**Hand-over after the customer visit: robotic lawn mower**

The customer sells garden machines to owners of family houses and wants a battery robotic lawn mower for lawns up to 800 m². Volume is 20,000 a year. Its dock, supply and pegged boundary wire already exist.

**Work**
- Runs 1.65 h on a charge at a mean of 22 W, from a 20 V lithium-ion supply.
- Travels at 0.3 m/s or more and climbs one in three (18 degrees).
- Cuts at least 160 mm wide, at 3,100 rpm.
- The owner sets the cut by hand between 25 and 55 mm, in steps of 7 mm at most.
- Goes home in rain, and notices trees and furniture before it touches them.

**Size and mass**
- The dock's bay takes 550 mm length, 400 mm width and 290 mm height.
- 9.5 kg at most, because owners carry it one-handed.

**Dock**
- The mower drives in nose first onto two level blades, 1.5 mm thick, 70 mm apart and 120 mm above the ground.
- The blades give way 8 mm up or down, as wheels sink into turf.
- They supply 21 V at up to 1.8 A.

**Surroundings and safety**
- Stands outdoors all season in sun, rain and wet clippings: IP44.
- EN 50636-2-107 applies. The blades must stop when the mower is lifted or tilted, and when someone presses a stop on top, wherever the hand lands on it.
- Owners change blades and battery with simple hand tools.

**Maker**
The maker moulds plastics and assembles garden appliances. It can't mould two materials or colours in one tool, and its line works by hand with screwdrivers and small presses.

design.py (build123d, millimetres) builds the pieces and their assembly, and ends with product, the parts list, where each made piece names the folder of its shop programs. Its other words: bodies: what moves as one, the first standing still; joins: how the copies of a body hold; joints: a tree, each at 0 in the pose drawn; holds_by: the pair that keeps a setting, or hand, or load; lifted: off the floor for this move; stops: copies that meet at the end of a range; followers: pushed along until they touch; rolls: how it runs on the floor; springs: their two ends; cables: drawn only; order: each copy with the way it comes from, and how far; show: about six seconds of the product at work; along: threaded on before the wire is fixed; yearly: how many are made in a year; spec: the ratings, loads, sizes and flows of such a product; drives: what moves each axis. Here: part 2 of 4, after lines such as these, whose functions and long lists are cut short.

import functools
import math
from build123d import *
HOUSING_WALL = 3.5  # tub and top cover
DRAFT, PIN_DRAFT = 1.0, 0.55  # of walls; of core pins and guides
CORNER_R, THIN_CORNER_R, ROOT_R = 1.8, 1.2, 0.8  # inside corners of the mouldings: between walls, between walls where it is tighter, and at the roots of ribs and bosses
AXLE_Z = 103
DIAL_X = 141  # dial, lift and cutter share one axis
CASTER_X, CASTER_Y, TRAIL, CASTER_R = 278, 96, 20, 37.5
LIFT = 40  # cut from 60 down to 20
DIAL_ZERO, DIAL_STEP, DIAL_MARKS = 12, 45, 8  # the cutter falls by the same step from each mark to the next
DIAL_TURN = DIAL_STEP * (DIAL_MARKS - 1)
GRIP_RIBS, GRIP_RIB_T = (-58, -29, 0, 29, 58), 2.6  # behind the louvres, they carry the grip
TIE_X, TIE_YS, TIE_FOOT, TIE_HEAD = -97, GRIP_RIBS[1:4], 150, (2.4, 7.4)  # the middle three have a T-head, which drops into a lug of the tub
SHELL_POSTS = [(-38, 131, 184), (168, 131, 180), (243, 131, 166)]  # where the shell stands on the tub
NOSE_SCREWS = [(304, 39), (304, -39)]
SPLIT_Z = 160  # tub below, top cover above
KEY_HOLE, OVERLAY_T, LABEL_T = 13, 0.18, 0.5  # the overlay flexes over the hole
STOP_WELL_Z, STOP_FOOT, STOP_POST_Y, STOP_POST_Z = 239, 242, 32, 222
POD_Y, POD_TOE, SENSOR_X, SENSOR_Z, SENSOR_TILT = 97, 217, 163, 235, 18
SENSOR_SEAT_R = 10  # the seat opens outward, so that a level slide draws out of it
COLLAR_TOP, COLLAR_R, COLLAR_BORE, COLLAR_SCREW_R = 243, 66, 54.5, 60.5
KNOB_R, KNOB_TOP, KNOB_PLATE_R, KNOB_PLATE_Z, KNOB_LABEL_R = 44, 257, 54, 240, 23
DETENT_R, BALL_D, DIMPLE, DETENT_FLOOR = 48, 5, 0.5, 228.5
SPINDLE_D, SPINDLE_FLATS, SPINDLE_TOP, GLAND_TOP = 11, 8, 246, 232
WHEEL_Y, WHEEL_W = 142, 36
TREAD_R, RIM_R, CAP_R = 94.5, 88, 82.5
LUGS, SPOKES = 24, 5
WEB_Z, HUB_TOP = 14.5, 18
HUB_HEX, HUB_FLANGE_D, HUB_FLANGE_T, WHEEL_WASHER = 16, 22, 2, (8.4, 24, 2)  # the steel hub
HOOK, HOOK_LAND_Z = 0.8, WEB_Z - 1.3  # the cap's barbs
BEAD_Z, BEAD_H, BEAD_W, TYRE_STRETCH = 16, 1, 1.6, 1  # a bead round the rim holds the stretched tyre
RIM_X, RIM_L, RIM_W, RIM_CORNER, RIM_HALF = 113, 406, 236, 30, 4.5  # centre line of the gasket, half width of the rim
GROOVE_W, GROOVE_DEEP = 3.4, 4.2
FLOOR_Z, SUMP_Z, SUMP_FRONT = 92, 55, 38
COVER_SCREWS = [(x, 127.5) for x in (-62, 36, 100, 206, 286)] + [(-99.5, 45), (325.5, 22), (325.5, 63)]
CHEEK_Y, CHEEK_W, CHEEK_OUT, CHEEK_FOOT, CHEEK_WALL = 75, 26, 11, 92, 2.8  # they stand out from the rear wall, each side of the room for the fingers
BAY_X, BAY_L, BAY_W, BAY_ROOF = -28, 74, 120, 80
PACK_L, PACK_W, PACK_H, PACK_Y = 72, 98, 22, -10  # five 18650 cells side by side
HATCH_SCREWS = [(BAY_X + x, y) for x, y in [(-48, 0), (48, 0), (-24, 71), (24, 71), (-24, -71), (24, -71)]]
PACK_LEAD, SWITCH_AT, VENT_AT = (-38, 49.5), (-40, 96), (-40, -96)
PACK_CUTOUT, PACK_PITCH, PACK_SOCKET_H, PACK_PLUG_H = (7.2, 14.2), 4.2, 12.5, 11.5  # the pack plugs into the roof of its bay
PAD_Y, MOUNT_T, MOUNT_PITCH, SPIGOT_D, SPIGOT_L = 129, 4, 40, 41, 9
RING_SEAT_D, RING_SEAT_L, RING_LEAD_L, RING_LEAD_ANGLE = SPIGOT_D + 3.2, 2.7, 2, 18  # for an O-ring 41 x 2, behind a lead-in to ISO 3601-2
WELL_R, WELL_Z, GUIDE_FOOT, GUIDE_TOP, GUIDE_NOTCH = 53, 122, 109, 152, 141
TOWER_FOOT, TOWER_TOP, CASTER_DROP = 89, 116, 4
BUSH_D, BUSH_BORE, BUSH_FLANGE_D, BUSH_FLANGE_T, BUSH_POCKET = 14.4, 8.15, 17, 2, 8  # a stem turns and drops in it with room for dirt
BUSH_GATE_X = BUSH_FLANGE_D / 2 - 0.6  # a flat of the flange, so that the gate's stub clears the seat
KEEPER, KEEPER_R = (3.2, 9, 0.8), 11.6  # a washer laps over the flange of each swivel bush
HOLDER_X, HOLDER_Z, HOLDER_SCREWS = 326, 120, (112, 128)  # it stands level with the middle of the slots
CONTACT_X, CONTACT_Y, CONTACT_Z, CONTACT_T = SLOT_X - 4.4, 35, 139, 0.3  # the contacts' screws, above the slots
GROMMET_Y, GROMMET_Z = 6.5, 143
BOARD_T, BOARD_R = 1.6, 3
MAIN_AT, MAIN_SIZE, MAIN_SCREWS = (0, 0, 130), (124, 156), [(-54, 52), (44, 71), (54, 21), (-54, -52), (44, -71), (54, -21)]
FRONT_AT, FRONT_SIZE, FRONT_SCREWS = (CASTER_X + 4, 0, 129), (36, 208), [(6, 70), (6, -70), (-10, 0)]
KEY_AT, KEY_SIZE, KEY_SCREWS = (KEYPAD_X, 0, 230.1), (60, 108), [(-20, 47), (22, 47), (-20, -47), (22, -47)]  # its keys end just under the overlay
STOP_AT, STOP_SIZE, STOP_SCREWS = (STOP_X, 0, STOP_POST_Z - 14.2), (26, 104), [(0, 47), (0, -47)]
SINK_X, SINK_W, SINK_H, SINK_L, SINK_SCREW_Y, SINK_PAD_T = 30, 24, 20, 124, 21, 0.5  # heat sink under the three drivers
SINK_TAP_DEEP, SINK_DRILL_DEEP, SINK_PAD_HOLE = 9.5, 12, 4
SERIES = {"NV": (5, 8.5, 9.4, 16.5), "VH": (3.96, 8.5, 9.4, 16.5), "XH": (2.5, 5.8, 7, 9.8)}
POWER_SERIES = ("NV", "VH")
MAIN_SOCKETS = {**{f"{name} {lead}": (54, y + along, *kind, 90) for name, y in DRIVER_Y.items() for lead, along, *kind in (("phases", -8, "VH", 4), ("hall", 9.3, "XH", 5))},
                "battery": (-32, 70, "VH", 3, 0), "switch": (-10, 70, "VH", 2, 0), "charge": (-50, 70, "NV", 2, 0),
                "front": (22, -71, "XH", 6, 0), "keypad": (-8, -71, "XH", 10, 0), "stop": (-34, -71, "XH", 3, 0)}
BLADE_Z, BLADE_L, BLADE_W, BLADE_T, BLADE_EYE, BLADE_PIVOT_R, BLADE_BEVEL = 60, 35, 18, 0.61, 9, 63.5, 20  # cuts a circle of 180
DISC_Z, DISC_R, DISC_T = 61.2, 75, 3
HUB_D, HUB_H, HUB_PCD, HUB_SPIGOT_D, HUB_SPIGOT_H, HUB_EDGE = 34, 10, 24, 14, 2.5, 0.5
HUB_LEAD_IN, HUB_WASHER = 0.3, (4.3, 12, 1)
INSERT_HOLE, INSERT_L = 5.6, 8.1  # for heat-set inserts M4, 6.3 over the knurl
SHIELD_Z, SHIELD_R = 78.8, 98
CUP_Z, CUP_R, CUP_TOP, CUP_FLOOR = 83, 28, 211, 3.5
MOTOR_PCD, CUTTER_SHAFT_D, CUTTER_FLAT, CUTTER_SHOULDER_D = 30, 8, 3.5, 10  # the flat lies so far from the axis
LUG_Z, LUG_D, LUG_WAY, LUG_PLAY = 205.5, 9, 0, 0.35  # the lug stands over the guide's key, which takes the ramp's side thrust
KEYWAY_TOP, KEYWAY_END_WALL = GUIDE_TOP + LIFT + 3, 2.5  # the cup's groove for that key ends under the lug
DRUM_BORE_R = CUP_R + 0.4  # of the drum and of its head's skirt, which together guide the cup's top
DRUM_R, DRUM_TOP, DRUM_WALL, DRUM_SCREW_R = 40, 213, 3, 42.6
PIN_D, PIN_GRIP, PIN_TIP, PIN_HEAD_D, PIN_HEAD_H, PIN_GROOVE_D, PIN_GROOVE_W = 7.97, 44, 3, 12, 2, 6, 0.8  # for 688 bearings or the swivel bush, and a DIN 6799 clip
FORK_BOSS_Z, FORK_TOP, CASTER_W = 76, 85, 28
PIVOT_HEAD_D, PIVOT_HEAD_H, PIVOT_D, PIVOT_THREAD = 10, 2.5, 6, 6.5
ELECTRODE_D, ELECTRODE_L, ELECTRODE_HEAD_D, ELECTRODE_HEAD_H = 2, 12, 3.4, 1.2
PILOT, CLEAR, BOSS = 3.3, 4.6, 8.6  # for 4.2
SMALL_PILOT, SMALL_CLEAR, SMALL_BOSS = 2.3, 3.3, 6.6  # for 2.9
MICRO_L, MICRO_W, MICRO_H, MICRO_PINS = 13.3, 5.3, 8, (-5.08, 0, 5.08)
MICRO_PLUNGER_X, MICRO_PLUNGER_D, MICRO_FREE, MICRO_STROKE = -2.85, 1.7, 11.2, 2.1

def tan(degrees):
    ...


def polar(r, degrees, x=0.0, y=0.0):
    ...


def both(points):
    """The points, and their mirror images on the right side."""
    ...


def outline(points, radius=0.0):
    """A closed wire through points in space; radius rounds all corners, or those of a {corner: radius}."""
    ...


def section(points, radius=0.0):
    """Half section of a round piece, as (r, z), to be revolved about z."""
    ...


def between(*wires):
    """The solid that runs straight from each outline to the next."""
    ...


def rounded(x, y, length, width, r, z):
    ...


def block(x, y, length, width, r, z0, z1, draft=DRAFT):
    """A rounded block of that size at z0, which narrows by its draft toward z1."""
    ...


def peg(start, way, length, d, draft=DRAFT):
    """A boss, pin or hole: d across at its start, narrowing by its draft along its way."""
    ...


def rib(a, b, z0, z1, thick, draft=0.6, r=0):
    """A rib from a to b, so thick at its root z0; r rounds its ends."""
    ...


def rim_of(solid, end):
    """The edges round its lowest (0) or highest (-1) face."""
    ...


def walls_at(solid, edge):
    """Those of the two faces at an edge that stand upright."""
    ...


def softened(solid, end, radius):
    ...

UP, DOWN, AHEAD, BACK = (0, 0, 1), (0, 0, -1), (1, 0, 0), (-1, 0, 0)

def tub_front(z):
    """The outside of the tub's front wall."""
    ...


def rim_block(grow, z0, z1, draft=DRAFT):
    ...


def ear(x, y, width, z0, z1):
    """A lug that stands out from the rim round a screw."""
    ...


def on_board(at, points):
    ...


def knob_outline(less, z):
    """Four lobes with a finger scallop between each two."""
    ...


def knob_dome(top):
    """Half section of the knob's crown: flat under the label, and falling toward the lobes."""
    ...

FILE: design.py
def make_knob():
    """Drawn with its pointer along x."""
    plate_top = COLLAR_TOP
    with BuildPart() as knob:
        loft([knob_outline(0, plate_top - 1), knob_outline(1.4, KNOB_TOP + 1)])
        revolve(knob_dome(KNOB_TOP), Axis.Z, mode=Mode.INTERSECT)
        fillet(knob.edges().filter_by(lambda e: e.bounding_box().min.Z > KNOB_TOP - 5 and math.hypot((e @ 0.5).X, (e @ 0.5).Y) > KNOB_LABEL_R + 3), 2)
        add(peg((0, 0, KNOB_PLATE_Z), UP, plate_top - KNOB_PLATE_Z, 2 * KNOB_PLATE_R))
        fillet(knob.edges(Select.NEW).filter_by_position(Axis.Z, plate_top - 0.1, plate_top + 0.1), THIN_CORNER_R)
        hollow = loft([knob_outline(2.4, KNOB_PLATE_Z), knob_outline(3.6, KNOB_TOP - 2)], mode=Mode.PRIVATE)
        room = hollow & revolve(knob_dome(KNOB_TOP - 3), Axis.Z, mode=Mode.PRIVATE)
        add(room.fillet(THIN_CORNER_R, room.edges().filter_by(lambda e: e.bounding_box().min.Z > KNOB_TOP - 8 and len(walls_at(room, e)) == 1)), mode=Mode.SUBTRACT)
        add(peg((0, 0, KNOB_TOP), DOWN, LABEL_T, 2 * KNOB_LABEL_R + 0.3, 0), mode=Mode.SUBTRACT)
        with BuildSketch(Plane.XY.offset(plate_top)):  # ring groove and pointer
            Circle(50)
            Circle(49, mode=Mode.SUBTRACT)
            with Locations((40, 0)):
                RegularPolygon(4, 3)
        extrude(amount=-0.4, mode=Mode.SUBTRACT)
        # hub, detent dimples and end stops
        add(peg((0, 0, KNOB_TOP - 2), DOWN, KNOB_TOP - 2 - GLAND_TOP - 0.4, 15.6, 0.6))
        fillet(knob.edges(Select.NEW), THIN_CORNER_R)
        add(spindle_end(0.1), mode=Mode.SUBTRACT)
        add([peg((0, 0, KNOB_TOP), DOWN, KNOB_TOP - SPINDLE_TOP - 3, 9.4), peg((0, 0, SPINDLE_TOP - 1), UP, 5, CLEAR, 0)], mode=Mode.SUBTRACT)
        with Locations((0, 0, KNOB_PLATE_Z + DIMPLE - 2.6)), PolarLocations(DETENT_R, DIAL_MARKS):
            Sphere(2.6, rotation=(0, 90, 0), mode=Mode.SUBTRACT)
        half = math.degrees(math.asin((4.7 + 1.2) / DETENT_R))
        add([rib(polar(DETENT_R - 3.5, way), polar(DETENT_R + 3.5, way), KNOB_PLATE_Z + 1, KNOB_PLATE_Z - 6, 2.5) for way in (half, -DIAL_TURN - half)]
            + [rib(polar(DETENT_R, half), polar(DETENT_R, -DIAL_TURN - half), KNOB_PLATE_Z + 1, KNOB_PLATE_Z - 5.5, 1.8)])
    return knob.part


def spindle_end(play):
    """The dial's spindle above the gland, with two flats; with play, its socket."""
    root = GLAND_TOP + 0.4
    round_part = peg((0, 0, root), UP, SPINDLE_TOP - root, SPINDLE_D - 0.1 + 2 * play, 0.5)
    return round_part & block(0, 0, 20, SPINDLE_FLATS + 2 * play, 0, root, SPINDLE_TOP, 0.5)


def make_knob_label():
    with BuildPart() as label:
        with BuildSketch():
            Circle(KNOB_LABEL_R)
        extrude(amount=LABEL_T)
    return label.part


def make_sensor_sleeve():
    """Holds a transducer softly, so that the cover doesn't ring with it."""
    grip = SENSOR_SEAT_R + 0.3
    with BuildPart() as sleeve:
        revolve(section([(7.85, 2.6), (10.5, 2.4), (12.7, 1), (12.7, 0), (grip + HOUSING_WALL * tan(SENSOR_TILT + 1), 0), (grip, -HOUSING_WALL), (grip + 0.5, -HOUSING_WALL - 0.2), (grip - 0.5, -8), (7.85, -8)]), Axis.Z)
    return sleeve.part


def bead(r):
    return [(r, BEAD_Z - BEAD_W / 2 - 0.2), (r + BEAD_H, BEAD_Z - BEAD_W / 2), (r + BEAD_H, BEAD_Z + BEAD_W / 2), (r, BEAD_Z + BEAD_W / 2 + 0.2)]


def make_tyre():
    with BuildPart() as tyre:
        bore = RIM_R - TYRE_STRETCH
        revolve(section([(bore, 0), (TREAD_R, 0), (TREAD_R, WHEEL_W), (CAP_R + 0.5, WHEEL_W), (CAP_R + 0.5, WHEEL_W - 3), (bore, WHEEL_W - 3), *bead(bore)[::-1]], {1: 1, 2: 1}), Axis.Z)
        top, lugs = math.sqrt(AXLE_Z ** 2 - 1.6 ** 2), []
        for z0, z1, turn in ((WHEEL_W / 2, WHEEL_W - 0.2, 0), (WHEEL_W / 2, 0.2, 180 / LUGS)):  # two staggered rows
            side = z1 + math.copysign(1.2, z0 - z1)
            lug = between(outline([(TREAD_R - 1.5, -3.9, z0), (TREAD_R - 1.5, 3.9, z0), (TREAD_R - 1.5, 3.6, z1), (TREAD_R - 1.5, -3.6, z1)]),
                          outline([(top, -1.6, z0), (top, 1.6, z0), (top, 1.4, side), (top, -1.4, side)]))
            lugs += [lug.rotate(Axis.Z, turn + k * 360 / LUGS) for k in range(LUGS)]
        add(lugs)
        add([block(RIM_R - 1.6, 0, 3.6, 7.8, 0, WHEEL_W - 2, WHEEL_W - 11).rotate(Axis.Z, 15 + 60 * k) for k in range(6)])  # keys in the rim
        add(block(CAP_R, 0, 5, 10, 1, WHEEL_W + 0.5, WHEEL_W - 3.5), mode=Mode.SUBTRACT)  # a screwdriver gets under the cap here
    return tyre.part


def cap_body(depth):
    """The wheel cap as one solid, at a depth under its face."""
    top = WHEEL_W + 0.5
    face = [(0, top + 2.5), (19 - depth / 3, top + 2.5), (30 - depth / 3, top - 4), (38, top - 3.8), (52, top - 6.2), (66 + depth / 3, top - 10.5), (78.5 + depth / 3, top)]
    edge = [(CAP_R - 0.8, top), (CAP_R, top - 1), (CAP_R + 0.1, top - 7), (78.5, top - 7), (68.5, top - 15)] if not depth else [(CAP_R - depth, top - depth), (CAP_R - depth + 0.3, top - 22)]
    with BuildPart() as body:
        revolve(section([(r, z - depth) for r, z in face] + edge + [(0, edge[-1][1])], {5: THIN_CORNER_R + depth, **(dict.fromkeys((6, 7), 0.5) if depth else {})}), Axis.Z)
        def rim(z, out):
            return outline([(39 - out, -9 - out, z), (77, -13.5 - out, z + 0.6), (77, 13.5 + out, z + 0.6), (39 - out, 9 + out, z)], {0: 6 + out, 3: 6 + out})
        spoke = between(rim(top - 12 - depth, 7.5 - depth * 0.55), rim(top - 2 - depth, -depth * 0.55))
        add([(softened(spoke, -1, THIN_CORNER_R) if depth else spoke).rotate(Axis.Z, k * 360 / SPOKES) for k in range(SPOKES)])
    return body.part


def make_wheel_cap():
    skirt = WHEEL_W - 6.5
    with BuildPart() as cap:
        add(cap_body(0))
        add(cap_body(2.4), mode=Mode.SUBTRACT)
        # four snap arms through the wheel's web, whose barbs slope so that the cap pulls off, and four feet on it
        back = CAP_R - 0.2
        hook = Face(outline([(r, -5, z) for r, z in [(back - 2, skirt + 1), (back, skirt + 1), (back, WEB_Z + 0.05), (back + HOOK, WEB_Z + 0.05 - HOOK), (back + HOOK, HOOK_LAND_Z),
                                                     (back - 0.6, WEB_Z - 4.5), (back - 1.7, WEB_Z - 4.5)]]))
        arm = Solid.extrude(hook, (0, 10, 0)) & block(CAP_R, 0, 12, 10, 0, skirt + 1, WEB_Z - 5, 1)
        add([arm.rotate(Axis.Z, 90 * k) for k in range(4)] + [block(CAP_R - 1.3, 0, 2, 12, 0, skirt + 1, HUB_TOP, 0.7).rotate(Axis.Z, 45 + 90 * k) for k in range(4)])
    return cap.part


# ---------------------------------------------------------------- chassis

def tub_body(depth):
    """The tub under its rim as one solid, at a depth under its outside."""
    top = SPLIT_Z + 1 if depth else SPLIT_Z - 7
    full, hollow = CORNER_R + HOUSING_WALL - depth, CORNER_R + depth  # each corner is one wall rounder on its outside
    with BuildPart() as body:
        add(rim_block(-1 - depth + (top - SPLIT_Z + 7) * tan(DRAFT), top, SUMP_Z + depth))
        add(block(SUMP_FRONT - depth + 200, 0, 400, 400, 0, SUMP_Z - 1, FLOOR_Z + depth, 2), mode=Mode.SUBTRACT)  # room of the cutter and the casters
        fillet(body.edges().filter_by(Axis.Y).filter_by_position(Axis.Z, FLOOR_Z + depth - 0.1, FLOOR_Z + depth + 0.1).sort_by(Axis.X)[0], hollow)
        fillet([*rim_of(body.part, 0), *body.edges().filter_by_position(Axis.X, SUMP_FRONT + 20, RIM_X + RIM_L).filter_by_position(Axis.Z, FLOOR_Z, FLOOR_Z + depth + 0.1)], full)
        add(softened(peg((DIAL_X, 0, FLOOR_Z - 1), UP, WELL_Z + depth - FLOOR_Z + 1, 2 * (WELL_R + depth)), -1, hollow), mode=Mode.SUBTRACT)
        fillet(body.edges(Select.NEW), full)
        add(softened(block(BAY_X, 0, BAY_L + 1 + 2 * depth, BAY_W + 1 + 2 * depth, 3 + depth, SUMP_Z - 0.5, BAY_ROOF + depth), -1, hollow), mode=Mode.SUBTRACT)
        fillet(body.edges(Select.NEW), CORNER_R)  # small on both sides, so that the hatch's seal has its land
    return body.part


CASTERS, KEEPERS = both([(CASTER_X, CASTER_Y)]), both([(CASTER_X, CASTER_Y - KEEPER_R)])
MOUNT_SCREWS = [(x * MOUNT_PITCH / 2, z * MOUNT_PITCH / 2) for x in (1, -1) for z in (1, -1)]
TUB_FRONT = tub_front(GROMMET_Z)
BOARD_POSTS = ([(x, y, BAY_ROOF if x < 0 else FLOOR_Z, MAIN_AT[2]) for x, y in on_board(MAIN_AT, MAIN_SCREWS)]
               + [(x, y, FLOOR_Z, FRONT_AT[2]) for x, y in on_board(FRONT_AT, FRONT_SCREWS)])
CABLE_CLIPS = both([(110, 88), (215, 60)])


def mount_at(side):
    return Location(Plane((0, side * PAD_Y, AXLE_Z), x_dir=AHEAD, z_dir=(0, side, 0)))


def ring_seat():
    """Where a motor mount's O-ring lies, under its pad at z = 0. The lead-in opens wider than the free ring, and both its edges are rounded."""
    r, deep = RING_SEAT_D / 2, RING_LEAD_L + RING_SEAT_L
    mouth = r + RING_LEAD_L * tan(RING_LEAD_ANGLE)
    return Solid.revolve(section([(0, -deep), (r, -deep), (r, -RING_LEAD_L), (mouth, 0), (mouth + 0.5, 0), (mouth + 0.5, 1), (0, 1)], {2: 1, 3: 0.3}), 360, Axis.Z)


def cheek(y):
    """A hollow post on the tub's rear wall, cored from below, whose sides run out into that wall."""
    def plan(z, less, flared):
        wall, back, half = 2 * RIM_X - tub_front(z) + 0.05, RIM_X - RIM_L / 2 + 1 - CHEEK_OUT + less, CHEEK_W / 2 - less
        foot = [(wall + 2, half + 2), (wall, half + 2)] if flared else []
        side = [*foot, (wall, half), (back, half)]
        return outline([(x, y + w, z) for x, w in side] + [(x, y - w, z) for x, w in side[::-1]], dict.fromkeys(range(len(foot), len(foot) + 4), 1.5))
    taper = (SPLIT_Z - CHEEK_FOOT) * tan(PIN_DRAFT)
    return between(plan(SPLIT_Z, 0, True), plan(CHEEK_FOOT, taper, True)) - between(plan(CHEEK_FOOT - 1, CHEEK_WALL, False), plan(SPLIT_Z - 3, CHEEK_WALL + taper, False))


@functools.cache
def make_tub():
    floor, wall_y = FLOOR_Z + HOUSING_WALL, RIM_W / 2 - 3.5
    with BuildPart() as tub:
        add(tub_body(0))
        for side in (1, -1):  # pads of the motor mounts
            pad = peg((0, side * wall_y, AXLE_Z), (0, side, 0), PAD_Y - wall_y, SPIGOT_D + 9).fuse(*(peg((x, side * wall_y, AXLE_Z + z), (0, side, 0), PAD_Y - wall_y, BOSS + 0.8) for x, z in MOUNT_SCREWS))
            add(pad)
            fillet(tub.edges(Select.NEW), CORNER_R)
        add(between(*(rounded(RIM_X, 0, RIM_L + 2 * grow, RIM_W + 2 * grow, RIM_CORNER + grow, SPLIT_Z - down) for grow, down in ((RIM_HALF, 0), (RIM_HALF - 0.1, 6), (-2, 9)))))
        fillet(tub.edges(Select.NEW), CORNER_R)
        add([ear(x, y, 10, SPLIT_Z, SPLIT_Z - HOUSING_WALL) for x, y in both(COVER_SCREWS)] + [peg((x, y, SPLIT_Z - 1), DOWN, 16, BOSS) for x, y in both(COVER_SCREWS)]
            + [ear(x, y, 17, SPLIT_Z, SPLIT_Z - HOUSING_WALL) for x, y, _ in both(SHELL_POSTS)] + [peg((x, y, SPLIT_Z - 1), UP, z - SPLIT_Z + 1, 14.6) for x, y, z in both(SHELL_POSTS)])
        add([cheek(CHEEK_Y), cheek(-CHEEK_Y)])
        for y in TIE_YS:  # lugs that tie the shell's grip to the tub
            add(block(TIE_X - 0.8, y, 10.4, TIE_HEAD[1] + 8, 1.5, SPLIT_Z, SPLIT_Z - 6))
            add([block(TIE_X + 0.2, y, TIE_HEAD[0] + 1.3, TIE_HEAD[1] + 1.2, 0, SPLIT_Z - 7, SPLIT_Z + 1), block(TIE_X - 4, y, 8, GRIP_RIB_T + 1.4, 0, SPLIT_Z - 7, SPLIT_Z + 1)], mode=Mode.SUBTRACT)
        add([peg((TUB_FRONT - 2.5, 0, z), AHEAD, HOLDER_X - TUB_FRONT + 2.5, BOSS + 0.4) for z in HOLDER_SCREWS])
        add(tub_body(HOUSING_WALL), mode=Mode.SUBTRACT)
        chamfer(tub.edges(Select.NEW), ROOT_R)  # leads the cover's lips in, and clears their roots
        add(rim_block(GROOVE_W / 2, SPLIT_Z, SPLIT_Z - GROOVE_DEEP) - rim_block(-GROOVE_W / 2 + 0.1, SPLIT_Z - GROOVE_DEEP - 1, SPLIT_Z + 1), mode=Mode.SUBTRACT)
        # guide of the motor cup, caster towers, posts and bosses
        add([peg((DIAL_X, 0, WELL_Z + 2), way, length, 2 * CUP_R + 8, 0.6) for way, length in ((UP, GUIDE_TOP - WELL_Z - 2), (DOWN, WELL_Z + 2 - GUIDE_FOOT))]
            + [peg((x, y, FLOOR_Z + 1), way, length, 23) for x, y in CASTERS for way, length in ((UP, TOWER_TOP - FLOOR_Z - 1), (DOWN, FLOOR_Z + 1 - TOWER_FOOT))])
        fillet(tub.edges(Select.NEW), ROOT_R)
        add([rib((DIAL_X + 20, y), (CASTER_X - 20, y), floor - 1, floor + 9, 2.4, r=ROOT_R) for y in (76, -76)] + [rib((SUMP_FRONT + 26, y), (DIAL_X + 10, y), floor - 1, floor + 9, 2.4, r=ROOT_R) for y in (64, -64)]
            + [rib((SUMP_FRONT + 5, y), (CASTER_X - 60, y), FLOOR_Z + 1, FLOOR_Z - 7, 2.4, r=ROOT_R) for y in (wall_y - 6.5, 6.5 - wall_y)])  # the last are lips beside the cutter
        fillet(tub.edges(Select.NEW), ROOT_R)
        add([peg((x, y, FLOOR_Z + 1), way, length, SMALL_BOSS + 0.4) for x, y in KEEPERS for way, length in ((UP, 8), (DOWN, FLOOR_Z + 1 - TOWER_FOOT))]
            + [peg((x, y, z0 + 1), UP, z1 - z0 - 1, SMALL_BOSS + 2 * (z1 - z0) * tan(2.5), 2.5) for x, y, z0, z1 in BOARD_POSTS]
            + [peg((x, y, SUMP_Z + 1), UP, 16, BOSS + 0.4) for x, y in HATCH_SCREWS] + [peg((x, y, FLOOR_Z + 1), UP, 17, BOSS + 0.4) for x, y in NOSE_SCREWS]
            + [block(x, y + gap, 8, 2, 0, floor - 1, floor + 14, 0.8) for x, y in CABLE_CLIPS for gap in (3.6, -3.6)])
        add([rib(polar(CUP_R + 3, way, DIAL_X), polar(WELL_R + 1, way, DIAL_X), WELL_Z + 1, WELL_Z + 14, 2.4) for way in range(30, 360, 60)]
            + [rib((x, y - math.copysign(10, y)), (x, y - math.copysign(20, y)), floor - 1, TOWER_TOP - 6, 2.4) for x, y in CASTERS])
        bore = peg((DIAL_X, 0, GUIDE_TOP), DOWN, GUIDE_TOP - GUIDE_FOOT, 2 * CUP_R + 1.2, 0.52) - block(DIAL_X + CUP_R + 0.2, 0, 5.6, 6.2, 0, GUIDE_FOOT - 0.1, GUIDE_TOP + 1, 0.52)  # with its key
        add([bore, block(DIAL_X - CUP_R - 2, 0, 10, 10, 0, GUIDE_TOP + 0.1, GUIDE_NOTCH)], mode=Mode.SUBTRACT)
        for x, y in CASTERS:  # seats of the swivel bushes
            add([peg((x, y, TOWER_FOOT), UP, TOWER_TOP - TOWER_FOOT, BUSH_D - 0.06, PIN_DRAFT), peg((x, y, TOWER_FOOT), UP, BUSH_FLANGE_T, BUSH_FLANGE_D + 0.3)], mode=Mode.SUBTRACT)
        for side in (1, -1):
            add([peg((0, side * PAD_Y, AXLE_Z), (0, -side, 0), 19, SPIGOT_D + 0.35, 0.52), ring_seat().moved(mount_at(side))]
                + [peg((x, side * PAD_Y, AXLE_Z + z), (0, -side, 0), 13.5, PILOT, PIN_DRAFT) for x, z in MOUNT_SCREWS], mode=Mode.SUBTRACT)
        add([peg((x, y, SPLIT_Z), DOWN, 14.2, PILOT, PIN_DRAFT) for x, y in both(COVER_SCREWS)]
            + [peg((x, y, SPLIT_Z - 4), UP, z - SPLIT_Z + 1, 9.8) for x, y, z in both(SHELL_POSTS)] + [peg((x, y, z + 1), DOWN, 5, CLEAR, 0) for x, y, z in both(SHELL_POSTS)]
            + [peg((x, y, z1), DOWN, 10, SMALL_PILOT, PIN_DRAFT) for x, y, _, z1 in BOARD_POSTS] + [peg((x, y, TOWER_FOOT), UP, 10, SMALL_PILOT, PIN_DRAFT) for x, y in KEEPERS]
            + [peg((x, y, z0), UP, z1 - z0 - 13, 2 + 2 * (z1 - z0) * tan(2.5), 2.5) for x, y, z0, z1 in BOARD_POSTS]
            + [peg((x, y, SUMP_Z), UP, 14, PILOT, PIN_DRAFT) for x, y in HATCH_SCREWS] + [peg((x, y, FLOOR_Z), UP, 15, PILOT, PIN_DRAFT) for x, y in NOSE_SCREWS]
            + [peg((HOLDER_X, 0, z), BACK, 11.5, PILOT, PIN_DRAFT) for z in HOLDER_SCREWS] + [peg((TUB_FRONT + 1, y, GROMMET_Z), BACK, 6, 6, 0) for y in (GROMMET_Y, -GROMMET_Y)]
            + [block(*PACK_LEAD, *PACK_CUTOUT, 0, BAY_ROOF - 1, BAY_ROOF + 5, 0), peg((*SWITCH_AT, SUMP_Z - 1), UP, 6, 20.2, 0), peg((*VENT_AT, SUMP_Z - 1), UP, 6, 12.2, 0)], mode=Mode.SUBTRACT)
    return tub.part


def make_housing_gasket():
    with BuildPart() as gasket:
        with BuildSketch():
            RectangleRounded(RIM_L + 2.7, RIM_W + 2.7, RIM_CORNER + 1.35)
            RectangleRounded(RIM_L - 2.7, RIM_W - 2.7, RIM_CORNER - 1.35, mode=Mode.SUBTRACT)
        extrude(amount=3.4)
    return gasket.part


HATCH_SEAL_T, HATCH_LAND = 2.5, 1.8  # closed-cell EPDM foam, soft enough for the hatch to stay flat between its screws
HATCH_SEAL_OUT, HATCH_SEAL_IN = (BAY_L + 13, BAY_W + 13, 8.5), (BAY_L + 5, BAY_W + 5, 4.5)


def make_hatch_seal():
    with BuildPart() as seal:
        with BuildSketch():
            RectangleRounded(*HATCH_SEAL_OUT)
            RectangleRounded(*HATCH_SEAL_IN, mode=Mode.SUBTRACT)
        extrude(amount=HATCH_SEAL_T)
    return seal.part


def make_battery_hatch():
    """Its land, at z = 0, meets the tub; the seal lies in the channel inside it."""
    fence = PACK_Y + PACK_W / 2 + 1.6
    with BuildPart() as hatch:
        add(block(0, 0, BAY_L + 34, BAY_W + 34, 16, 0, -4))
        add(block(0, 0, BAY_L + 13.6, BAY_W + 13.6, 8.8, 0, -HATCH_LAND), mode=Mode.SUBTRACT)
        add(block(0, 0, BAY_L + 0.2, BAY_W + 0.2, 3, -HATCH_LAND, 0.6) - block(0, 0, BAY_L - 4, BAY_W - 4, 1, 1, -HATCH_LAND))  # lip into the bay
        add([rib((-BAY_L / 2 + 1, y), (BAY_L / 2 - 1, y), -HATCH_LAND, 0.6, 2) for y in (-40, -13, 13, 34)])  # the pack stands on these
        add([rib((x - 7, fence), (x + 7, fence), -HATCH_LAND, 9, 2.4) for x in (22, -22)])  # and keeps clear of its lead's room
        add([peg((x - BAY_X, y, 1), DOWN, 6, CLEAR, 0) for x, y in HATCH_SCREWS], mode=Mode.SUBTRACT)
    return hatch.part


PACK_PAD = (60, 70, 4)
PACK_PAD_T = 3.5


def make_pack_pad():
    with BuildPart() as pad:
        with BuildSketch():
            RectangleRounded(*PACK_PAD)
        extrude(amount=PACK_PAD_T)
    return pad.part


HOLDER_DEEP, HOLDER_H, HOLDER_W, HOLDER_WALL = 27, 32, 131, 2.4
ANVIL_X, ANVIL_Z, ANVIL_RIBS, ANVIL_PITCH = 328, 119, 5, 8  # ribs lead a low blade up to the middle of the slot, and back it there
CONTACT_TAB, CONTACT_TAB_W, CONTACT_LEAF_W, CONTACT_NECK, CONTACT_R = (4.5, 6), 40, 36, 1.5, 1.5  # the tab runs so far each side of its screw
CONTACT_BENDS = [(-50, 19.5), (-75, 3)]  # angle, and the straight after it; the leaf slopes back across the upper half of the slot, and its knee is bent 0.3 into the ribs


def make_contact_holder():
    """Lies on its back: z runs forward from the tub's bosses, x downward from the middle of the slots."""
    front = CONTACT_X - HOLDER_X
    back, sill, screw = front - HOLDER_DEEP, HOLDER_H / 2 - HOLDER_WALL, HOLDER_Z - CONTACT_Z
    ledge = screw - CONTACT_TAB[0] - 0.2
    with BuildPart() as holder:
        add(softened(block(0, 0, HOLDER_H, HOLDER_W, 4, front, back), 0, THIN_CORNER_R + 2))
        for y in (CONTACT_Y, -CONTACT_Y):  # flange and boss for a contact's tab, and a ledge that keeps it square
            add([block((ledge - 1.6 - sill) / 2, y, 1.6 - ledge - sill, CONTACT_TAB_W + 1, 0, front, front - HOLDER_WALL), block(screw + 0.5, y, SMALL_BOSS + 1.4, SMALL_BOSS + 0.4, 2, front, front - 11.4),
                 block(ledge - 0.8, y, 1.6, CONTACT_TAB_W + 1, 0, front, front + 1)])
        fillet(holder.edges().filter_by(Axis.Y).filter_by_position(Axis.Z, front - HOLDER_WALL - 0.1, front - HOLDER_WALL + 0.1).filter_by_position(Axis.X, -HOLDER_H / 2, -sill), THIN_CORNER_R)
        add([softened(block(0, y, 2 * sill, 53, 2, front, back + HOLDER_WALL), 0, THIN_CORNER_R) for y in (36.6, -36.6)]
            + [softened(block(0, 0, 2 * sill, 15, 2, front, 3), 0, THIN_CORNER_R), softened(block(0, 0, 40, 15, 2, back, 0), -1, THIN_CORNER_R)], mode=Mode.SUBTRACT)
        anvil, crest = HOLDER_Z - ANVIL_Z, ANVIL_X - HOLDER_X
        slope = Face(outline([(x, -HOLDER_W / 2, z) for x, z in [(sill + 1, front - 0.3), (sill - 0.8, front - 0.3), (anvil + 0.02, crest), (anvil - 0.08, back + 1), (sill + 1, back + 1)]], {2: 4}))
        ramp_ys = [side * CONTACT_Y + (k - ANVIL_RIBS // 2) * ANVIL_PITCH for side in (1, -1) for k in range(ANVIL_RIBS)]
        add([Solid.extrude(slope, (0, HOLDER_W, 0)) & block(0, y, HOLDER_H, 2, 0, back + 1, front, PIN_DRAFT) for y in ramp_ys])
        fillet(holder.edges(Select.NEW).filter_by(lambda edge: edge.bounding_box().size.Y < 1), HOLDER_WALL / 4)
        add([peg((screw, y, front), DOWN, 9.6, SMALL_PILOT, PIN_DRAFT) for y in (CONTACT_Y, -CONTACT_Y)] + [peg((HOLDER_Z - z, 0, -1), UP, 5, CLEAR, 0) for z in HOLDER_SCREWS], mode=Mode.SUBTRACT)
    return holder.part

def make_charging_contact():
    """The tab lies on z = 0 with its screw at the origin; the leaf leaves it toward +y. A dock's blade 1.5 thick lifts the knee, which presses on it with 7 N."""
    with BuildPart() as contact:
        with BuildSketch():
            with Locations((0, (CONTACT_TAB[1] - CONTACT_NECK - CONTACT_TAB[0]) / 2)):
                Rectangle(CONTACT_TAB_W, CONTACT_TAB[0] + CONTACT_TAB[1] - CONTACT_NECK)
            Circle(SMALL_CLEAR / 2, mode=Mode.SUBTRACT)
        extrude(amount=CONTACT_T)
        with BuildSketch(Plane.YZ):
            with BuildLine():
                line = Line((CONTACT_TAB[1] - CONTACT_NECK - 1, CONTACT_T / 2), (CONTACT_TAB[1], CONTACT_T / 2))
                for angle, straight in CONTACT_BENDS:
                    bend = JernArc(line @ 1, line % 1, CONTACT_R + CONTACT_T / 2, angle)
                    line = Line(bend @ 1, bend @ 1 + (bend % 1) * straight)
            trace(line_width=CONTACT_T)
        extrude(amount=CONTACT_LEAF_W / 2, both=True)
    return contact.part


def make_rain_electrode():
    with BuildPart() as electrode:
        revolve(section([(0, ELECTRODE_HEAD_H), (ELECTRODE_HEAD_D / 2, ELECTRODE_HEAD_H), (ELECTRODE_HEAD_D / 2, 0), (ELECTRODE_D / 2, 0),
                         (ELECTRODE_D / 2, 0.3 - ELECTRODE_L), (ELECTRODE_D / 2 - 0.3, -ELECTRODE_L), (0, -ELECTRODE_L)], {1: 0.5}), Axis.Z)
    return electrode.part


def board(size, screws, pins=()):
    with BuildPart() as bare:
        with BuildSketch():
            RectangleRounded(*size, BOARD_R)
            with Locations(*screws):
                Circle(1.6, mode=Mode.SUBTRACT)
            for x, y, d in pins:
                with Locations((x, y)):
                    Circle(d / 2, mode=Mode.SUBTRACT)
        extrude(amount=BOARD_T)
    return bare.part


SINK_SCREWS = both([(SINK_X, SINK_SCREW_Y)])
STOP_PLUNGER_Y = STOP_POST_Y + 6.2  # each plunger stands under the washer of a post and on the posts' line, so it is pressed as far from either edge of the bar
STOP_SWITCHES = both([(-MICRO_PLUNGER_X, STOP_PLUNGER_Y)])
STOP_PIN_D, POWER_PIN_D = 1.2, 1.7


def make_main_board():
    power_pins = [(*polar((k - (ways - 1) / 2) * SERIES[series][0], turn, x, y), POWER_PIN_D) for x, y, series, ways, turn in MAIN_SOCKETS.values() if series in POWER_SERIES for k in range(ways)]
    return board(MAIN_SIZE, MAIN_SCREWS + SINK_SCREWS, power_pins)


def make_front_board():
    return board(FRONT_SIZE, FRONT_SCREWS)


def make_keypad_board():
    return board(KEY_SIZE, KEY_SCREWS)


def make_stop_board():
    return board(STOP_SIZE, STOP_SCREWS, [(x + pin, y, STOP_PIN_D) for x, y in STOP_SWITCHES for pin in MICRO_PINS])


def sink_profile():
    """Across the extrusion: a base, four fins, and a web in the middle for the screws."""
    half, base = SINK_W / 2, 4
    right = [(3, -SINK_H), (3, -base), (5.5, -base), (5.5, -SINK_H), (7.5, -SINK_H), (7.5, -base), (half - 2, -base), (half - 2, -SINK_H), (half, -SINK_H), (half, 0)]
    return right + [(-x, z) for x, z in right[::-1]]


def make_heat_sink():
    with BuildPart() as sink:
        with BuildSketch(Plane.XZ):
            Polygon(*sink_profile(), align=None)
        extrude(amount=SINK_L / 2, both=True)
        with Locations((0, SINK_SCREW_Y), (0, -SINK_SCREW_Y)):
            Hole(1.5, SINK_TAP_DEEP)  # M3
            Hole(1.25, SINK_DRILL_DEEP)
    return sink.part


def make_thermal_pad():
    with BuildPart() as pad:
        with BuildSketch():
            Rectangle(SINK_W, SINK_L)
            with Locations((0, SINK_SCREW_Y), (0, -SINK_SCREW_Y)):
                Circle(SINK_PAD_HOLE / 2, mode=Mode.SUBTRACT)
        extrude(amount=SINK_PAD_T)
    return pad.part


# ---------------------------------------------------------------- wheel drive

GEAR_D, GEAR_L, GEAR_PCD, DRIVE_MOTOR_L, AXLE_D, AXLE_SEAT_D, AXLE_FLATS = 36, 43, 30, 50, 12, 10, 8
GEAR_SCREWS = [polar(GEAR_PCD / 2, 90 * k) for k in range(4)]
SEAL_D, SEAL_W, SEAL_Z = 19, 5, 4.5  # rotary shaft seal 12 x 19 x 5


def make_motor_mount():
    """z = 0 lies on the tub's pad and on the gearbox's face; z points at the wheel."""
    with BuildPart() as mount:
        add(block(0, 0, MOUNT_PITCH + 11, MOUNT_PITCH + 11, 5.5, 0, MOUNT_T))
        add(peg((0, 0, MOUNT_T), UP, SEAL_Z + SEAL_W + 0.5 - MOUNT_T, SEAL_D + 3.6))
        revolve(section([(GEAR_D / 2 + 0.1, 0), (RING_SEAT_D / 2 - 0.1, 0), (RING_SEAT_D / 2 - 0.15, -RING_LEAD_L), (SPIGOT_D / 2 + 0.03, -RING_LEAD_L), (SPIGOT_D / 2 - 0.04, 0.6 - SPIGOT_L),
                         (SPIGOT_D / 2 - 0.5, -SPIGOT_L), (GEAR_D / 2 + 0.2, -SPIGOT_L)]), Axis.Z)  # its shoulder pushes the O-ring past the lead-in of its seat
        revolve(section([(0, 0), (8.62, 0), (8.55, SEAL_Z), (SEAL_D / 2 - 0.05, SEAL_Z), (SEAL_D / 2 - 0.05, SEAL_Z + SEAL_W), (SEAL_D / 2 + 0.4, SEAL_Z + SEAL_W + 0.5), (0, SEAL_Z + SEAL_W + 0.5)]), Axis.Z, mode=Mode.SUBTRACT)
        add([peg((x, y, 0), UP, MOUNT_T, CLEAR, 0) for x, y in MOUNT_SCREWS] + [peg((x, y, 0), UP, MOUNT_T, 3.4, 0) for x, y in GEAR_SCREWS], mode=Mode.SUBTRACT)
    return mount.part


AXLE_PLAY, HUB_PIERCE, HUB_MOUTH, HUB_LEAD = 0.06, 7.9, 0.6, 0.3


def make_wheel_hub():
    """The nut clamps it, steel on steel, to the shaft's shoulder; the wheel sits on its hexagon between flange and washer."""
    tip = HUB_HEX / 2 - HUB_LEAD
    with BuildPart() as hub:
        with BuildSketch():
            RegularPolygon(HUB_HEX / 2, 6, major_radius=False)
        extrude(amount=HUB_TOP)
        revolve(section([(0, 0), (tip + 3, 0), (tip + 3, HUB_TOP - 3), (tip, HUB_TOP), (0, HUB_TOP)]), Axis.Z, mode=Mode.INTERSECT)  # lead-in
        revolve(section([(0, 0), (HUB_FLANGE_D / 2, 0), (HUB_FLANGE_D / 2, HUB_FLANGE_T), (0, HUB_FLANGE_T)], {1: 0.5}), Axis.Z)
        with BuildSketch():  # bore with two flats
            Circle((AXLE_SEAT_D + AXLE_PLAY) / 2)
            Rectangle(2 * AXLE_SEAT_D, AXLE_FLATS + AXLE_PLAY, mode=Mode.INTERSECT)
        extrude(amount=HUB_TOP, mode=Mode.SUBTRACT)
        add(peg((0, 0, 0), UP, HUB_MOUTH, HUB_PIERCE + 2 * HUB_MOUTH, 45), mode=Mode.SUBTRACT)
    return hub.part


def make_wheel():
    outer, boss = WHEEL_W - 3, HUB_HEX / 2 + 3.8
    with BuildPart() as wheel:
        revolve(section([(0, HUB_FLANGE_T), (boss, HUB_FLANGE_T), (boss + 0.3, WEB_Z), (RIM_R - 3.7, WEB_Z), (RIM_R - 3.4, 0), (RIM_R - 0.2, 0), *bead(RIM_R), (RIM_R - 0.2, outer - 0.8), (RIM_R - 0.9, outer),
                         (RIM_R - 3.4, outer), (RIM_R - 3.7, HUB_TOP), (0, HUB_TOP)], dict.fromkeys((2, 3, 13), CORNER_R)), Axis.Z)
        add([rib(polar(boss - 1, 15 + 30 * k), polar(RIM_R - 2, 15 + 30 * k), WEB_Z + 1, HUB_FLANGE_T + 0.5, 2.6) for k in range(12)])
        add(peg((0, 0, WEB_Z + 1), DOWN, WEB_Z - 0.5, 98) - peg((0, 0, 1), UP, WEB_Z + 1, 93.4))
        with BuildSketch():  # seat of the hub
            RegularPolygon(HUB_HEX / 2 - 0.03, 6, major_radius=False)
        extrude(amount=HUB_TOP, mode=Mode.SUBTRACT)
        add(peg((0, 0, HUB_FLANGE_T), UP, 1.5, HUB_HEX + 2.9, 45), mode=Mode.SUBTRACT)
        with BuildSketch(Plane.XY.offset(WEB_Z)):  # slots for the cap's arms
            with PolarLocations(CAP_R - 1.9, 4):
                Rectangle(3.6, 10.4)
        extrude(amount=HUB_TOP - WEB_Z, mode=Mode.SUBTRACT)
        add([block(RIM_R - 1.6, 0, 8, 8, 0, WHEEL_W - 2, WHEEL_W - 11.2).rotate(Axis.Z, 15 + 60 * k) for k in range(6)], mode=Mode.SUBTRACT)  # notches for the tyre's keys
    return wheel.part


def make_gearbox():
    with BuildPart() as gearbox:
        revolve(section([(AXLE_D / 2 + 0.1, 2.5), (8.5, 2.5), (8.5, 0), (GEAR_D / 2 - 0.4, 0), (GEAR_D / 2, -0.4), (GEAR_D / 2, -GEAR_L), (0, -GEAR_L), (0, -14.2), (AXLE_D / 2 + 0.1, -14.2)]), Axis.Z)
        add([peg((x, y, 0), DOWN, 8, 3, 0) for x, y in GEAR_SCREWS], mode=Mode.SUBTRACT)
    return gearbox.part


def make_drive_motor():
    end = -GEAR_L - DRIVE_MOTOR_L
    with BuildPart() as motor:
        revolve(section([(0, -GEAR_L), (17.9, -GEAR_L), (17.9, end + 9), (17, end + 9), (17, end), (0, end)], {4: 1.5}), Axis.Z)  # the Hall sensors sit under the end cap
    return motor.part


def make_drive_shaft():
    seat = WHEEL_Y - PAD_Y
    with BuildPart() as shaft:
        revolve(section([(0, -14), (AXLE_D / 2, -14), (AXLE_D / 2, seat - 0.3), (AXLE_D / 2 - 0.3, seat), (AXLE_SEAT_D / 2, seat), (AXLE_SEAT_D / 2, seat + HUB_TOP - 1.5), (4, seat + HUB_TOP - 0.5),
                         (4, seat + HUB_TOP + 12), (3.3, seat + HUB_TOP + 12.7), (0, seat + HUB_TOP + 12.7)]), Axis.Z)
        with Locations((0, AXLE_FLATS / 2 + 2.01, seat + 10), (0, -AXLE_FLATS / 2 - 2.01, seat + 10)):
            Box(12, 4, 20, mode=Mode.SUBTRACT)
    return shaft.part


# ---------------------------------------------------------------- casters

def make_caster_fork():
    # z is the swivel axis, and the wheel trails toward -x
    half = PIN_GRIP / 2
    with BuildPart() as fork:
        add(between(*(outline([(x0, -w, z), (x1, -w, z), (x1, w, z), (x0, w, z)], 2) for x0, x1, w, z in
                      ((-TRAIL - 8, -TRAIL + 6, half - 0.2, CASTER_R - 8), (-TRAIL - 9, -TRAIL + 10, half - 0.1, CASTER_R), (-TRAIL - 10, 12, half + 0.35, FORK_TOP - 8), (-TRAIL - 10.2, 12.2, half + 0.45, FORK_TOP)))))
        add(block(0, 0, 100, CASTER_W + 9, 0, CASTER_R - 9, FORK_TOP - 4, 0.55), mode=Mode.SUBTRACT)
        revolve(section([(0, FORK_BOSS_Z), (7.4, FORK_BOSS_Z), (7.6, FORK_TOP - 1), (7.55, FORK_TOP + 1.5), (6.7, TOWER_FOOT - 1), (6.65, TOWER_FOOT), (0, TOWER_FOOT)]), Axis.Z)
        add([rib((0, side * 6.5), (0, side * (half - 2)), FORK_TOP - 3, FORK_BOSS_Z + 0.5, 2.4) for side in (1, -1)])
        add([peg((0, 0, FORK_BOSS_Z), UP, TOWER_FOOT - FORK_BOSS_Z, PIN_D - 0.03, 0), peg((0, 0, FORK_BOSS_Z), UP, 0.5, PIN_D + 0.8, 45), peg((-TRAIL, -30, CASTER_R), (0, 1, 0), 60, 8.1, 0)], mode=Mode.SUBTRACT)
    return fork.part


def make_caster_pin():
    # serves as swivel stem and as axle, its head bearing at z = 0
    r, end = PIN_D / 2, PIN_GRIP + PIN_GROOVE_W + PIN_TIP
    with BuildPart() as pin:
        revolve(section([(0, -PIN_HEAD_H), (PIN_HEAD_D / 2, -PIN_HEAD_H), (PIN_HEAD_D / 2, 0), (r, 0), (r, PIN_GRIP), (PIN_GROOVE_D / 2, PIN_GRIP), (PIN_GROOVE_D / 2, PIN_GRIP + PIN_GROOVE_W),
                         (r, PIN_GRIP + PIN_GROOVE_W), (r, end - 0.5), (r - 0.5, end), (0, end)], {1: 0.5}), Axis.Z)
    return pin.part


SLEEVE_D, CASTER_SPACER_L = 10.8, 4.2


def make_caster_spacer():
    """Bears on the inner ring of a bearing only."""
    with BuildPart() as sleeve:
        add(peg((0, 0, 0), UP, CASTER_SPACER_L, SLEEVE_D, PIN_DRAFT))
        add(peg((0, 0, 0), UP, CASTER_SPACER_L, PIN_D + 0.2 + 2 * CASTER_SPACER_L * tan(PIN_DRAFT), PIN_DRAFT), mode=Mode.SUBTRACT)
    return sleeve.part


def make_swivel_bush():
    """The fork bears on its foot, round the pocket of the spring."""
    length = TOWER_TOP - TOWER_FOOT
    with BuildPart() as bush:
        add([peg((0, 0, 0), UP, length, BUSH_D, PIN_DRAFT), peg((0, 0, 0), UP, BUSH_FLANGE_T, BUSH_FLANGE_D)])
        chamfer(bush.edges().group_by(Axis.Z)[-1], 0.5)
        add(block(BUSH_GATE_X + 1, 0, 2, BUSH_FLANGE_D, 0, BUSH_FLANGE_T, 0), mode=Mode.SUBTRACT)
        add([peg((0, 0, 0), UP, length, BUSH_BORE + 2 * length * tan(PIN_DRAFT), PIN_DRAFT), peg((0, 0, 0), UP, BUSH_POCKET, CASTER_SPRING["outer"] + 0.6)], mode=Mode.SUBTRACT)
    return bush.part


def make_caster_wheel():
    half = CASTER_W / 2
    side = [(CASTER_R - 1.3, half), (CASTER_R - 3.5, half), (CASTER_R - 3.7, 1.6), (10.7, 1.6), (10.5, half), (8.4, half), (7.96, half - 0.5), (7.96, half - 5), (7.1, half - 5)]
    with BuildPart() as wheel:
        with BuildSketch(Plane.XZ) as rim:
            with BuildLine():
                Polyline(*side, (6.9, 0), *((r, -z) for r, z in side[::-1]))
                ThreePointArc((side[0][0], -half), (CASTER_R, 0), side[0])
            make_face()
            fillet(rim.vertices().filter_by(lambda v: 0 < abs(v.Y) < 2), CORNER_R)
        revolve(axis=Axis.Z)
        add([rib(polar(9.5, 60 * k), polar(CASTER_R - 2.4, 60 * k), way, way * (half - 1.5), 1.8) for k in range(6) for way in (1, -1)])
    return wheel.part


# ---------------------------------------------------------------- height unit and cutter

MOTOR_SCREWS = [polar(MOTOR_PCD / 2, 30 + 120 * k) for k in range(3)]
SHIELD_SCREWS = [polar(MOTOR_PCD / 2, 90 + 120 * k) for k in range(3)]
DRUM_SCREWS = [polar(DRUM_SCREW_R, way) for way in (20, 130, 260)]  # uneven, so that the head fits one way only
HUB_SCREWS = [polar(HUB_PCD / 2, 60 + 120 * k) for k in range(3)]
BLADE_PIVOTS = [polar(BLADE_PIVOT_R, 120 * k) for k in range(3)]
CUTTER_MOTOR_D, CUTTER_MOTOR_L = 42, 50
MOTOR_RING, MOTOR_GROOVE = (37, 1.5), (36.6, 40.8, 1.15)  # the O-ring outside the screws: bore, cord; its groove: inside, outside, depth


def make_motor_cup():
    """Its outside is moulded lying down, so that it slides without draft."""
    # Its outside, groove and lug and the drum's ramp get silicone grease with PTFE at assembly, which the bellows keeps clean
    with BuildPart() as cup:
        revolve(section([(0, CUP_Z), (CUP_R - 0.8, CUP_Z), (CUP_R, CUP_Z + 0.8), (CUP_R, CUP_TOP), (0, CUP_TOP)]), Axis.Z)
        add(peg((*polar(CUP_R - 2, LUG_WAY), LUG_Z), AHEAD, 9.5, LUG_D + 0.1, 0.55))  # runs between the drum's ramp and the skirt of its head
        room = softened(peg((0, 0, CUP_TOP), DOWN, CUP_TOP - CUP_Z - CUP_FLOOR, 2 * CUP_R - 5, 0.55), 0, THIN_CORNER_R) - block(CUP_R, 0, 12, 13, 0, CUP_Z, KEYWAY_TOP + KEYWAY_END_WALL, 0.55)
        add(room, mode=Mode.SUBTRACT)
        with BuildSketch(Plane.YZ.offset(CUP_R + 0.1)):  # groove for the guide's key
            with Locations((0, KEYWAY_TOP)):
                Rectangle(6.6, KEYWAY_TOP - CUP_Z + 1, align=(Align.CENTER, Align.MAX))
        extrude(amount=-3, taper=1, mode=Mode.SUBTRACT)
        with BuildSketch(Plane.YZ.offset(-CUP_R - 0.1)):  # slot for the motor's cable
            with Locations((0, GUIDE_NOTCH + 5 + LIFT / 2)):
                SlotOverall(LIFT + 12, 10, rotation=90)
        extrude(amount=5, taper=1, mode=Mode.SUBTRACT)
        add([peg((*polar(CUP_R + 7.5, LUG_WAY), LUG_Z), BACK, 7.5, 3.4), peg((0, 0, CUP_Z), UP, CUP_FLOOR, 18.1, 0)] + [peg((x, y, CUP_Z), UP, CUP_FLOOR, 4.4, 0) for x, y in MOTOR_SCREWS + SHIELD_SCREWS], mode=Mode.SUBTRACT)
        add(tube(*MOTOR_GROOVE).moved(Location((0, 0, CUP_Z + CUP_FLOOR - MOTOR_GROOVE[2]))), mode=Mode.SUBTRACT)
    return cup.part


def ramp(start, end, height, far):
    """What lies between the drum's ramp and the level far, from start to end degrees behind the lug."""
    def cut(turn):
        way, z = LUG_WAY - turn, height(turn)
        lean = Vector(*polar(tan(DRAFT) * (far - z), way - 90), far - z)
        a, b = Vector(*polar(22, way), z), Vector(*polar(46, way), z)
        return Wire.make_polygon([a, b, b + lean, a + lean])
    count = math.ceil((end - start) / 10)
    return Solid.make_loft([cut(start + (end - start) * k / count) for k in range(count + 1)])


LUG_REACH = LUG_D / 2 * math.hypot(1, LIFT / (CUP_R * math.radians(DIAL_TURN))) + 0.03  # from the lug's axis up or down to a flank that touches it


def lug_z(turn):
    return LUG_Z - LIFT * turn / DIAL_TURN


def make_height_drum():
    """A tube with a helical step, which falls by the lift from the first mark to the last."""
    fall = lambda turn: lug_z(turn) - LUG_REACH
    top, high = fall(-12), DRUM_TOP - GUIDE_TOP
    bore, taper = DRUM_BORE_R, 0.7
    with BuildPart() as drum:
        add(peg((0, 0, DRUM_TOP), DOWN, high, 2 * DRUM_R, taper))
        add([peg((x, y, DRUM_TOP), DOWN, 12, SMALL_BOSS + 0.4) for x, y in DRUM_SCREWS])
        inside = peg((0, 0, DRUM_TOP + 1), DOWN, high + 1, 2 * (DRUM_R - DRUM_WALL), taper)
        add(inside & ramp(-16, DIAL_TURN + 20, fall, DRUM_TOP + 3), mode=Mode.SUBTRACT)
        add(peg((0, 0, DRUM_TOP + 1), DOWN, DRUM_TOP + 1 - top, 2 * (DRUM_R - DRUM_WALL), taper), mode=Mode.SUBTRACT)
        outside = peg((0, 0, top - DRUM_WALL), DOWN, top - GUIDE_TOP, 2 * DRUM_R + 8, 0) - peg((0, 0, top), DOWN, high, 2 * (bore + DRUM_WALL) + 1, taper)
        add(outside & ramp(-19, DIAL_TURN + 21.5, lambda turn: fall(turn) - DRUM_WALL, GUIDE_TOP - 6), mode=Mode.SUBTRACT)
        add(outside & ramp(DIAL_TURN + 15, DIAL_TURN + 30, lambda turn: fall(DIAL_TURN + 21) - DRUM_WALL, GUIDE_TOP - 6), mode=Mode.SUBTRACT)
        add([peg((0, 0, DRUM_TOP), DOWN, high, 2 * bore + 2 * high * tan(taper), taper)] + [peg((x, y, DRUM_TOP), DOWN, 9, SMALL_PILOT, PIN_DRAFT) for x, y in DRUM_SCREWS], mode=Mode.SUBTRACT)
    return drum.part


def make_drum_head():
    """Its helical skirt is the upper flank of the lug's way: it pushes the cutter down, and holds it there."""
    top, pilot, inner, foot = DRUM_TOP + DRUM_WALL, DRUM_R - DRUM_WALL - 0.4, DRUM_BORE_R, DRUM_TOP - LIFT - 6
    less = (DRUM_TOP - foot) * tan(PIN_DRAFT)
    with BuildPart() as head:
        revolve(section([(0, DRUM_TOP), (pilot - 2, DRUM_TOP), (pilot - 1.9, DRUM_TOP - 1.8), (pilot - 0.5, DRUM_TOP - 1.8), (pilot, DRUM_TOP - 1.2), (pilot, DRUM_TOP),
                         (DRUM_SCREW_R + 4, DRUM_TOP), (DRUM_SCREW_R + 3.9, top), (SPINDLE_D / 2 + 0.11, top), (SPINDLE_D / 2 - 0.05, GLAND_TOP + 0.4), (0, GLAND_TOP + 0.4)], {1: ROOT_R, 8: THIN_CORNER_R}), Axis.Z)
        add(spindle_end(0).rotate(Axis.Z, DIAL_ZERO))
        outer, root = inner + DRUM_WALL, THIN_CORNER_R + 0.1
        skirt = revolve(section([(inner - root, DRUM_TOP + 1), (inner - root, DRUM_TOP), (inner, DRUM_TOP), (inner + less, foot), (outer - less, foot), (outer, DRUM_TOP), (outer + root, DRUM_TOP), (outer + root, DRUM_TOP + 1)],
                                dict.fromkeys((2, 5), THIN_CORNER_R)), Axis.Z, mode=Mode.PRIVATE)
        add(skirt & ramp(-23, DIAL_TURN + 10, lambda turn: lug_z(turn) + LUG_REACH + LUG_PLAY, top))
        add([peg((0, 0, DRUM_TOP), UP, 15, 4.6), peg((0, 0, SPINDLE_TOP), DOWN, 15, PILOT, PIN_DRAFT)] + [peg((x, y, DRUM_TOP), UP, DRUM_WALL, SMALL_CLEAR, 0) for x, y in DRUM_SCREWS], mode=Mode.SUBTRACT)
    return head.part


FOLDS, FOLD_RS, FOLD_PITCH, FOLD_WALL = 7, (49, 33), 3, 1  # the centres of the outer and the inner bends
CUFF_R, CUFF_WALL, CUFF_FOOT, CUFF_TOP = CUP_R + 3.4, 1.9, GUIDE_FOOT - 2, WELL_Z - 2
FOOT_BORE, FOOT_T = 20.5, 1.5


def fold_line(inward):
    """The folds from the foot to the cuff, so far inward of the middle of their wall."""
    bend = FOLD_PITCH / 2
    with BuildLine(Plane.XZ) as folds:
        end = (CUP_R + 2.5, CUP_Z + inward)
        for k in range(FOLDS):
            way = 1 if k % 2 == 0 else -1
            flat = Line(end, (FOLD_RS[k % 2], end[1]))
            JernArc(flat @ 1, flat % 1, bend - way * inward, way * 180)
            end = (FOLD_RS[k % 2], end[1] + FOLD_PITCH - 2 * way * inward)
        flat = Line(end, (CUFF_R + CUFF_WALL / 2 + bend, end[1]))
        JernArc(flat @ 1, flat % 1, bend + inward, -90)
    return folds.wire()


def fold_section(inner, outer, foot, cuff):
    """A half section between two lines, which the corners of foot and cuff close."""
    tips = [sorted((wire @ 0, wire @ 1), key=lambda p: p.Z) for wire in (inner, outer)]
    links = [Wire.make_polygon([tips[0][k], *((r, 0, z) for r, z in corners), tips[1][k]], close=False) for k, corners in enumerate((foot, cuff))]
    return Face(Wire([edge for wire in (inner, outer, *links) for edge in wire.edges()]))


def make_bellows():
    """Flat folds with round bends, so that it opens easily. Its foot is clamped between cup and shield; a wire ring holds its cuff on the guide."""
    foot = [(CUP_R + 1, CUP_Z), (FOOT_BORE, CUP_Z), (FOOT_BORE, CUP_Z - FOOT_T), (CUP_R + 1, CUP_Z - FOOT_T)]
    cuff = [(CUFF_R, CUFF_FOOT), (CUFF_R, CUFF_TOP), (CUFF_R + CUFF_WALL, CUFF_TOP), (CUFF_R + CUFF_WALL, CUFF_FOOT)]
    inner, outer = fold_line(FOLD_WALL / 2), fold_line(-FOLD_WALL / 2)
    with BuildPart() as bellows:
        revolve(fold_section(inner, outer, foot, cuff), Axis.Z)
    return bellows.part


def make_shield():
    top = SHIELD_Z + 3
    with BuildPart() as shield:
        revolve(section([(7, SHIELD_Z), (24, SHIELD_Z), (24.2, SHIELD_Z - 6), (26, SHIELD_Z - 6), (26.2, SHIELD_Z), (SHIELD_R - 6, SHIELD_Z), (SHIELD_R - 2.8, SHIELD_Z - 10), (SHIELD_R, SHIELD_Z - 10),
                         (SHIELD_R - 4, top), (20, top), (20, CUP_Z), (7, CUP_Z)], {5: 2, 8: 4}), Axis.Z)
        add([rib(polar(WELL_R + 2, 30 * k), polar(SHIELD_R - 9, 30 * k), top - 1, top + 5, 1.9) for k in range(12)])
        add([peg((x, y, SHIELD_Z), UP, 5, 8.6, 0) for x, y in MOTOR_SCREWS] + [peg((x, y, SHIELD_Z), UP, 5, 4.4, 0) for x, y in SHIELD_SCREWS], mode=Mode.SUBTRACT)
    return shield.part


HUB_DRILL = 2 * CUTTER_FLAT - 0.1


def make_cutter_hub():
    """z = 0 is the face that carries the disc. A screw in the shaft's end draws it against the shaft's shoulder."""
    r, e, mouth = HUB_D / 2, HUB_EDGE, CUTTER_SHAFT_D + 2 * HUB_LEAD_IN
    with BuildPart() as hub:
        revolve(section([(0, -HUB_SPIGOT_H), (HUB_SPIGOT_D / 2 - e, -HUB_SPIGOT_H), (HUB_SPIGOT_D / 2, e - HUB_SPIGOT_H), (HUB_SPIGOT_D / 2, 0), (r - e, 0), (r, e),
                         (r, HUB_H - e), (r - e, HUB_H), (0, HUB_H)]), Axis.Z)
        with BuildSketch(Plane.XY.offset(HUB_H)):  # bore with one flat
            Circle(CUTTER_SHAFT_D / 2)
            with Locations((CUTTER_FLAT + 1, 0)):
                Rectangle(2, CUTTER_SHAFT_D, mode=Mode.SUBTRACT)
        extrude(amount=-HUB_H - HUB_SPIGOT_H, mode=Mode.SUBTRACT)
        add(peg((0, 0, HUB_H), DOWN, (mouth - HUB_DRILL) / 2, mouth, 45), mode=Mode.SUBTRACT)
        with Locations(*((x, y, HUB_H) for x, y in HUB_SCREWS)):
            Hole(2, HUB_H)  # M4
    return hub.part


def make_blade_disc():
    """Flat to its edge, so that it throws off what falls on it."""
    top = DISC_Z + DISC_T
    with BuildPart() as disc:
        revolve(section([(HUB_SPIGOT_D / 2 + 0.08, DISC_Z), (DISC_R - 0.1, DISC_Z), (DISC_R, top),
                         (22.8, top), (22.6, SHIELD_Z - 2.5), (20.8, SHIELD_Z - 2.5), (20.6, top), (HUB_SPIGOT_D / 2 + 0.08, top)], {1: 1}), Axis.Z)  # the inner ring runs inside the shield's, as a labyrinth
        run_out = revolve(section([(0, top - 1), (DISC_R - 1, top - 1), (DISC_R - 1, top + 0.5), (22, top + 7), (0, top + 7)]), Axis.Z, mode=Mode.PRIVATE)
        add([rib(polar(22, 60 * k), polar(BLADE_PIVOT_R - 4 if k % 2 == 0 else DISC_R - 2, 60 * k), top - 1, top + 8, 2) & run_out for k in range(6)]
            + [peg((x, y, top - 1), UP, INSERT_L + 1, 12.6) for x, y in BLADE_PIVOTS])
        add([peg((x, y, DISC_Z), UP, INSERT_L + 1, INSERT_HOLE, 0) for x, y in BLADE_PIVOTS] + [peg((x, y, DISC_Z), UP, DISC_T, 4.4, 0) for x, y in HUB_SCREWS], mode=Mode.SUBTRACT)
    return disc.part


BLADE_HOLE, BLADE_LAND = PIVOT_D + 0.3, 0.05


def make_blade():
    """Both long edges are ground, so that it cuts either way round."""
    half, land = BLADE_W / 2, BLADE_LAND
    flank = (BLADE_T - land) / tan(BLADE_BEVEL)
    with BuildPart() as blade:
        with BuildSketch(Plane.YZ.offset(-BLADE_EYE)):
            Polygon((-half, 0), (half, 0), (half, land), (half - flank, BLADE_T), (flank - half, BLADE_T), (-half, land), align=None)
        extrude(amount=BLADE_L)
        Hole(BLADE_HOLE / 2)
    return blade.part


PIVOT_SHOULDER, PIVOT_KEY, PIVOT_KEY_DEEP = DISC_Z - BLADE_Z, 3, 2
PIVOT_BLANK_D, PIVOT_NECK_D, PIVOT_RUN_OUT = 3.55, 3.1, 1.1  # the rolled M4 thread ends in a relief at the shoulder
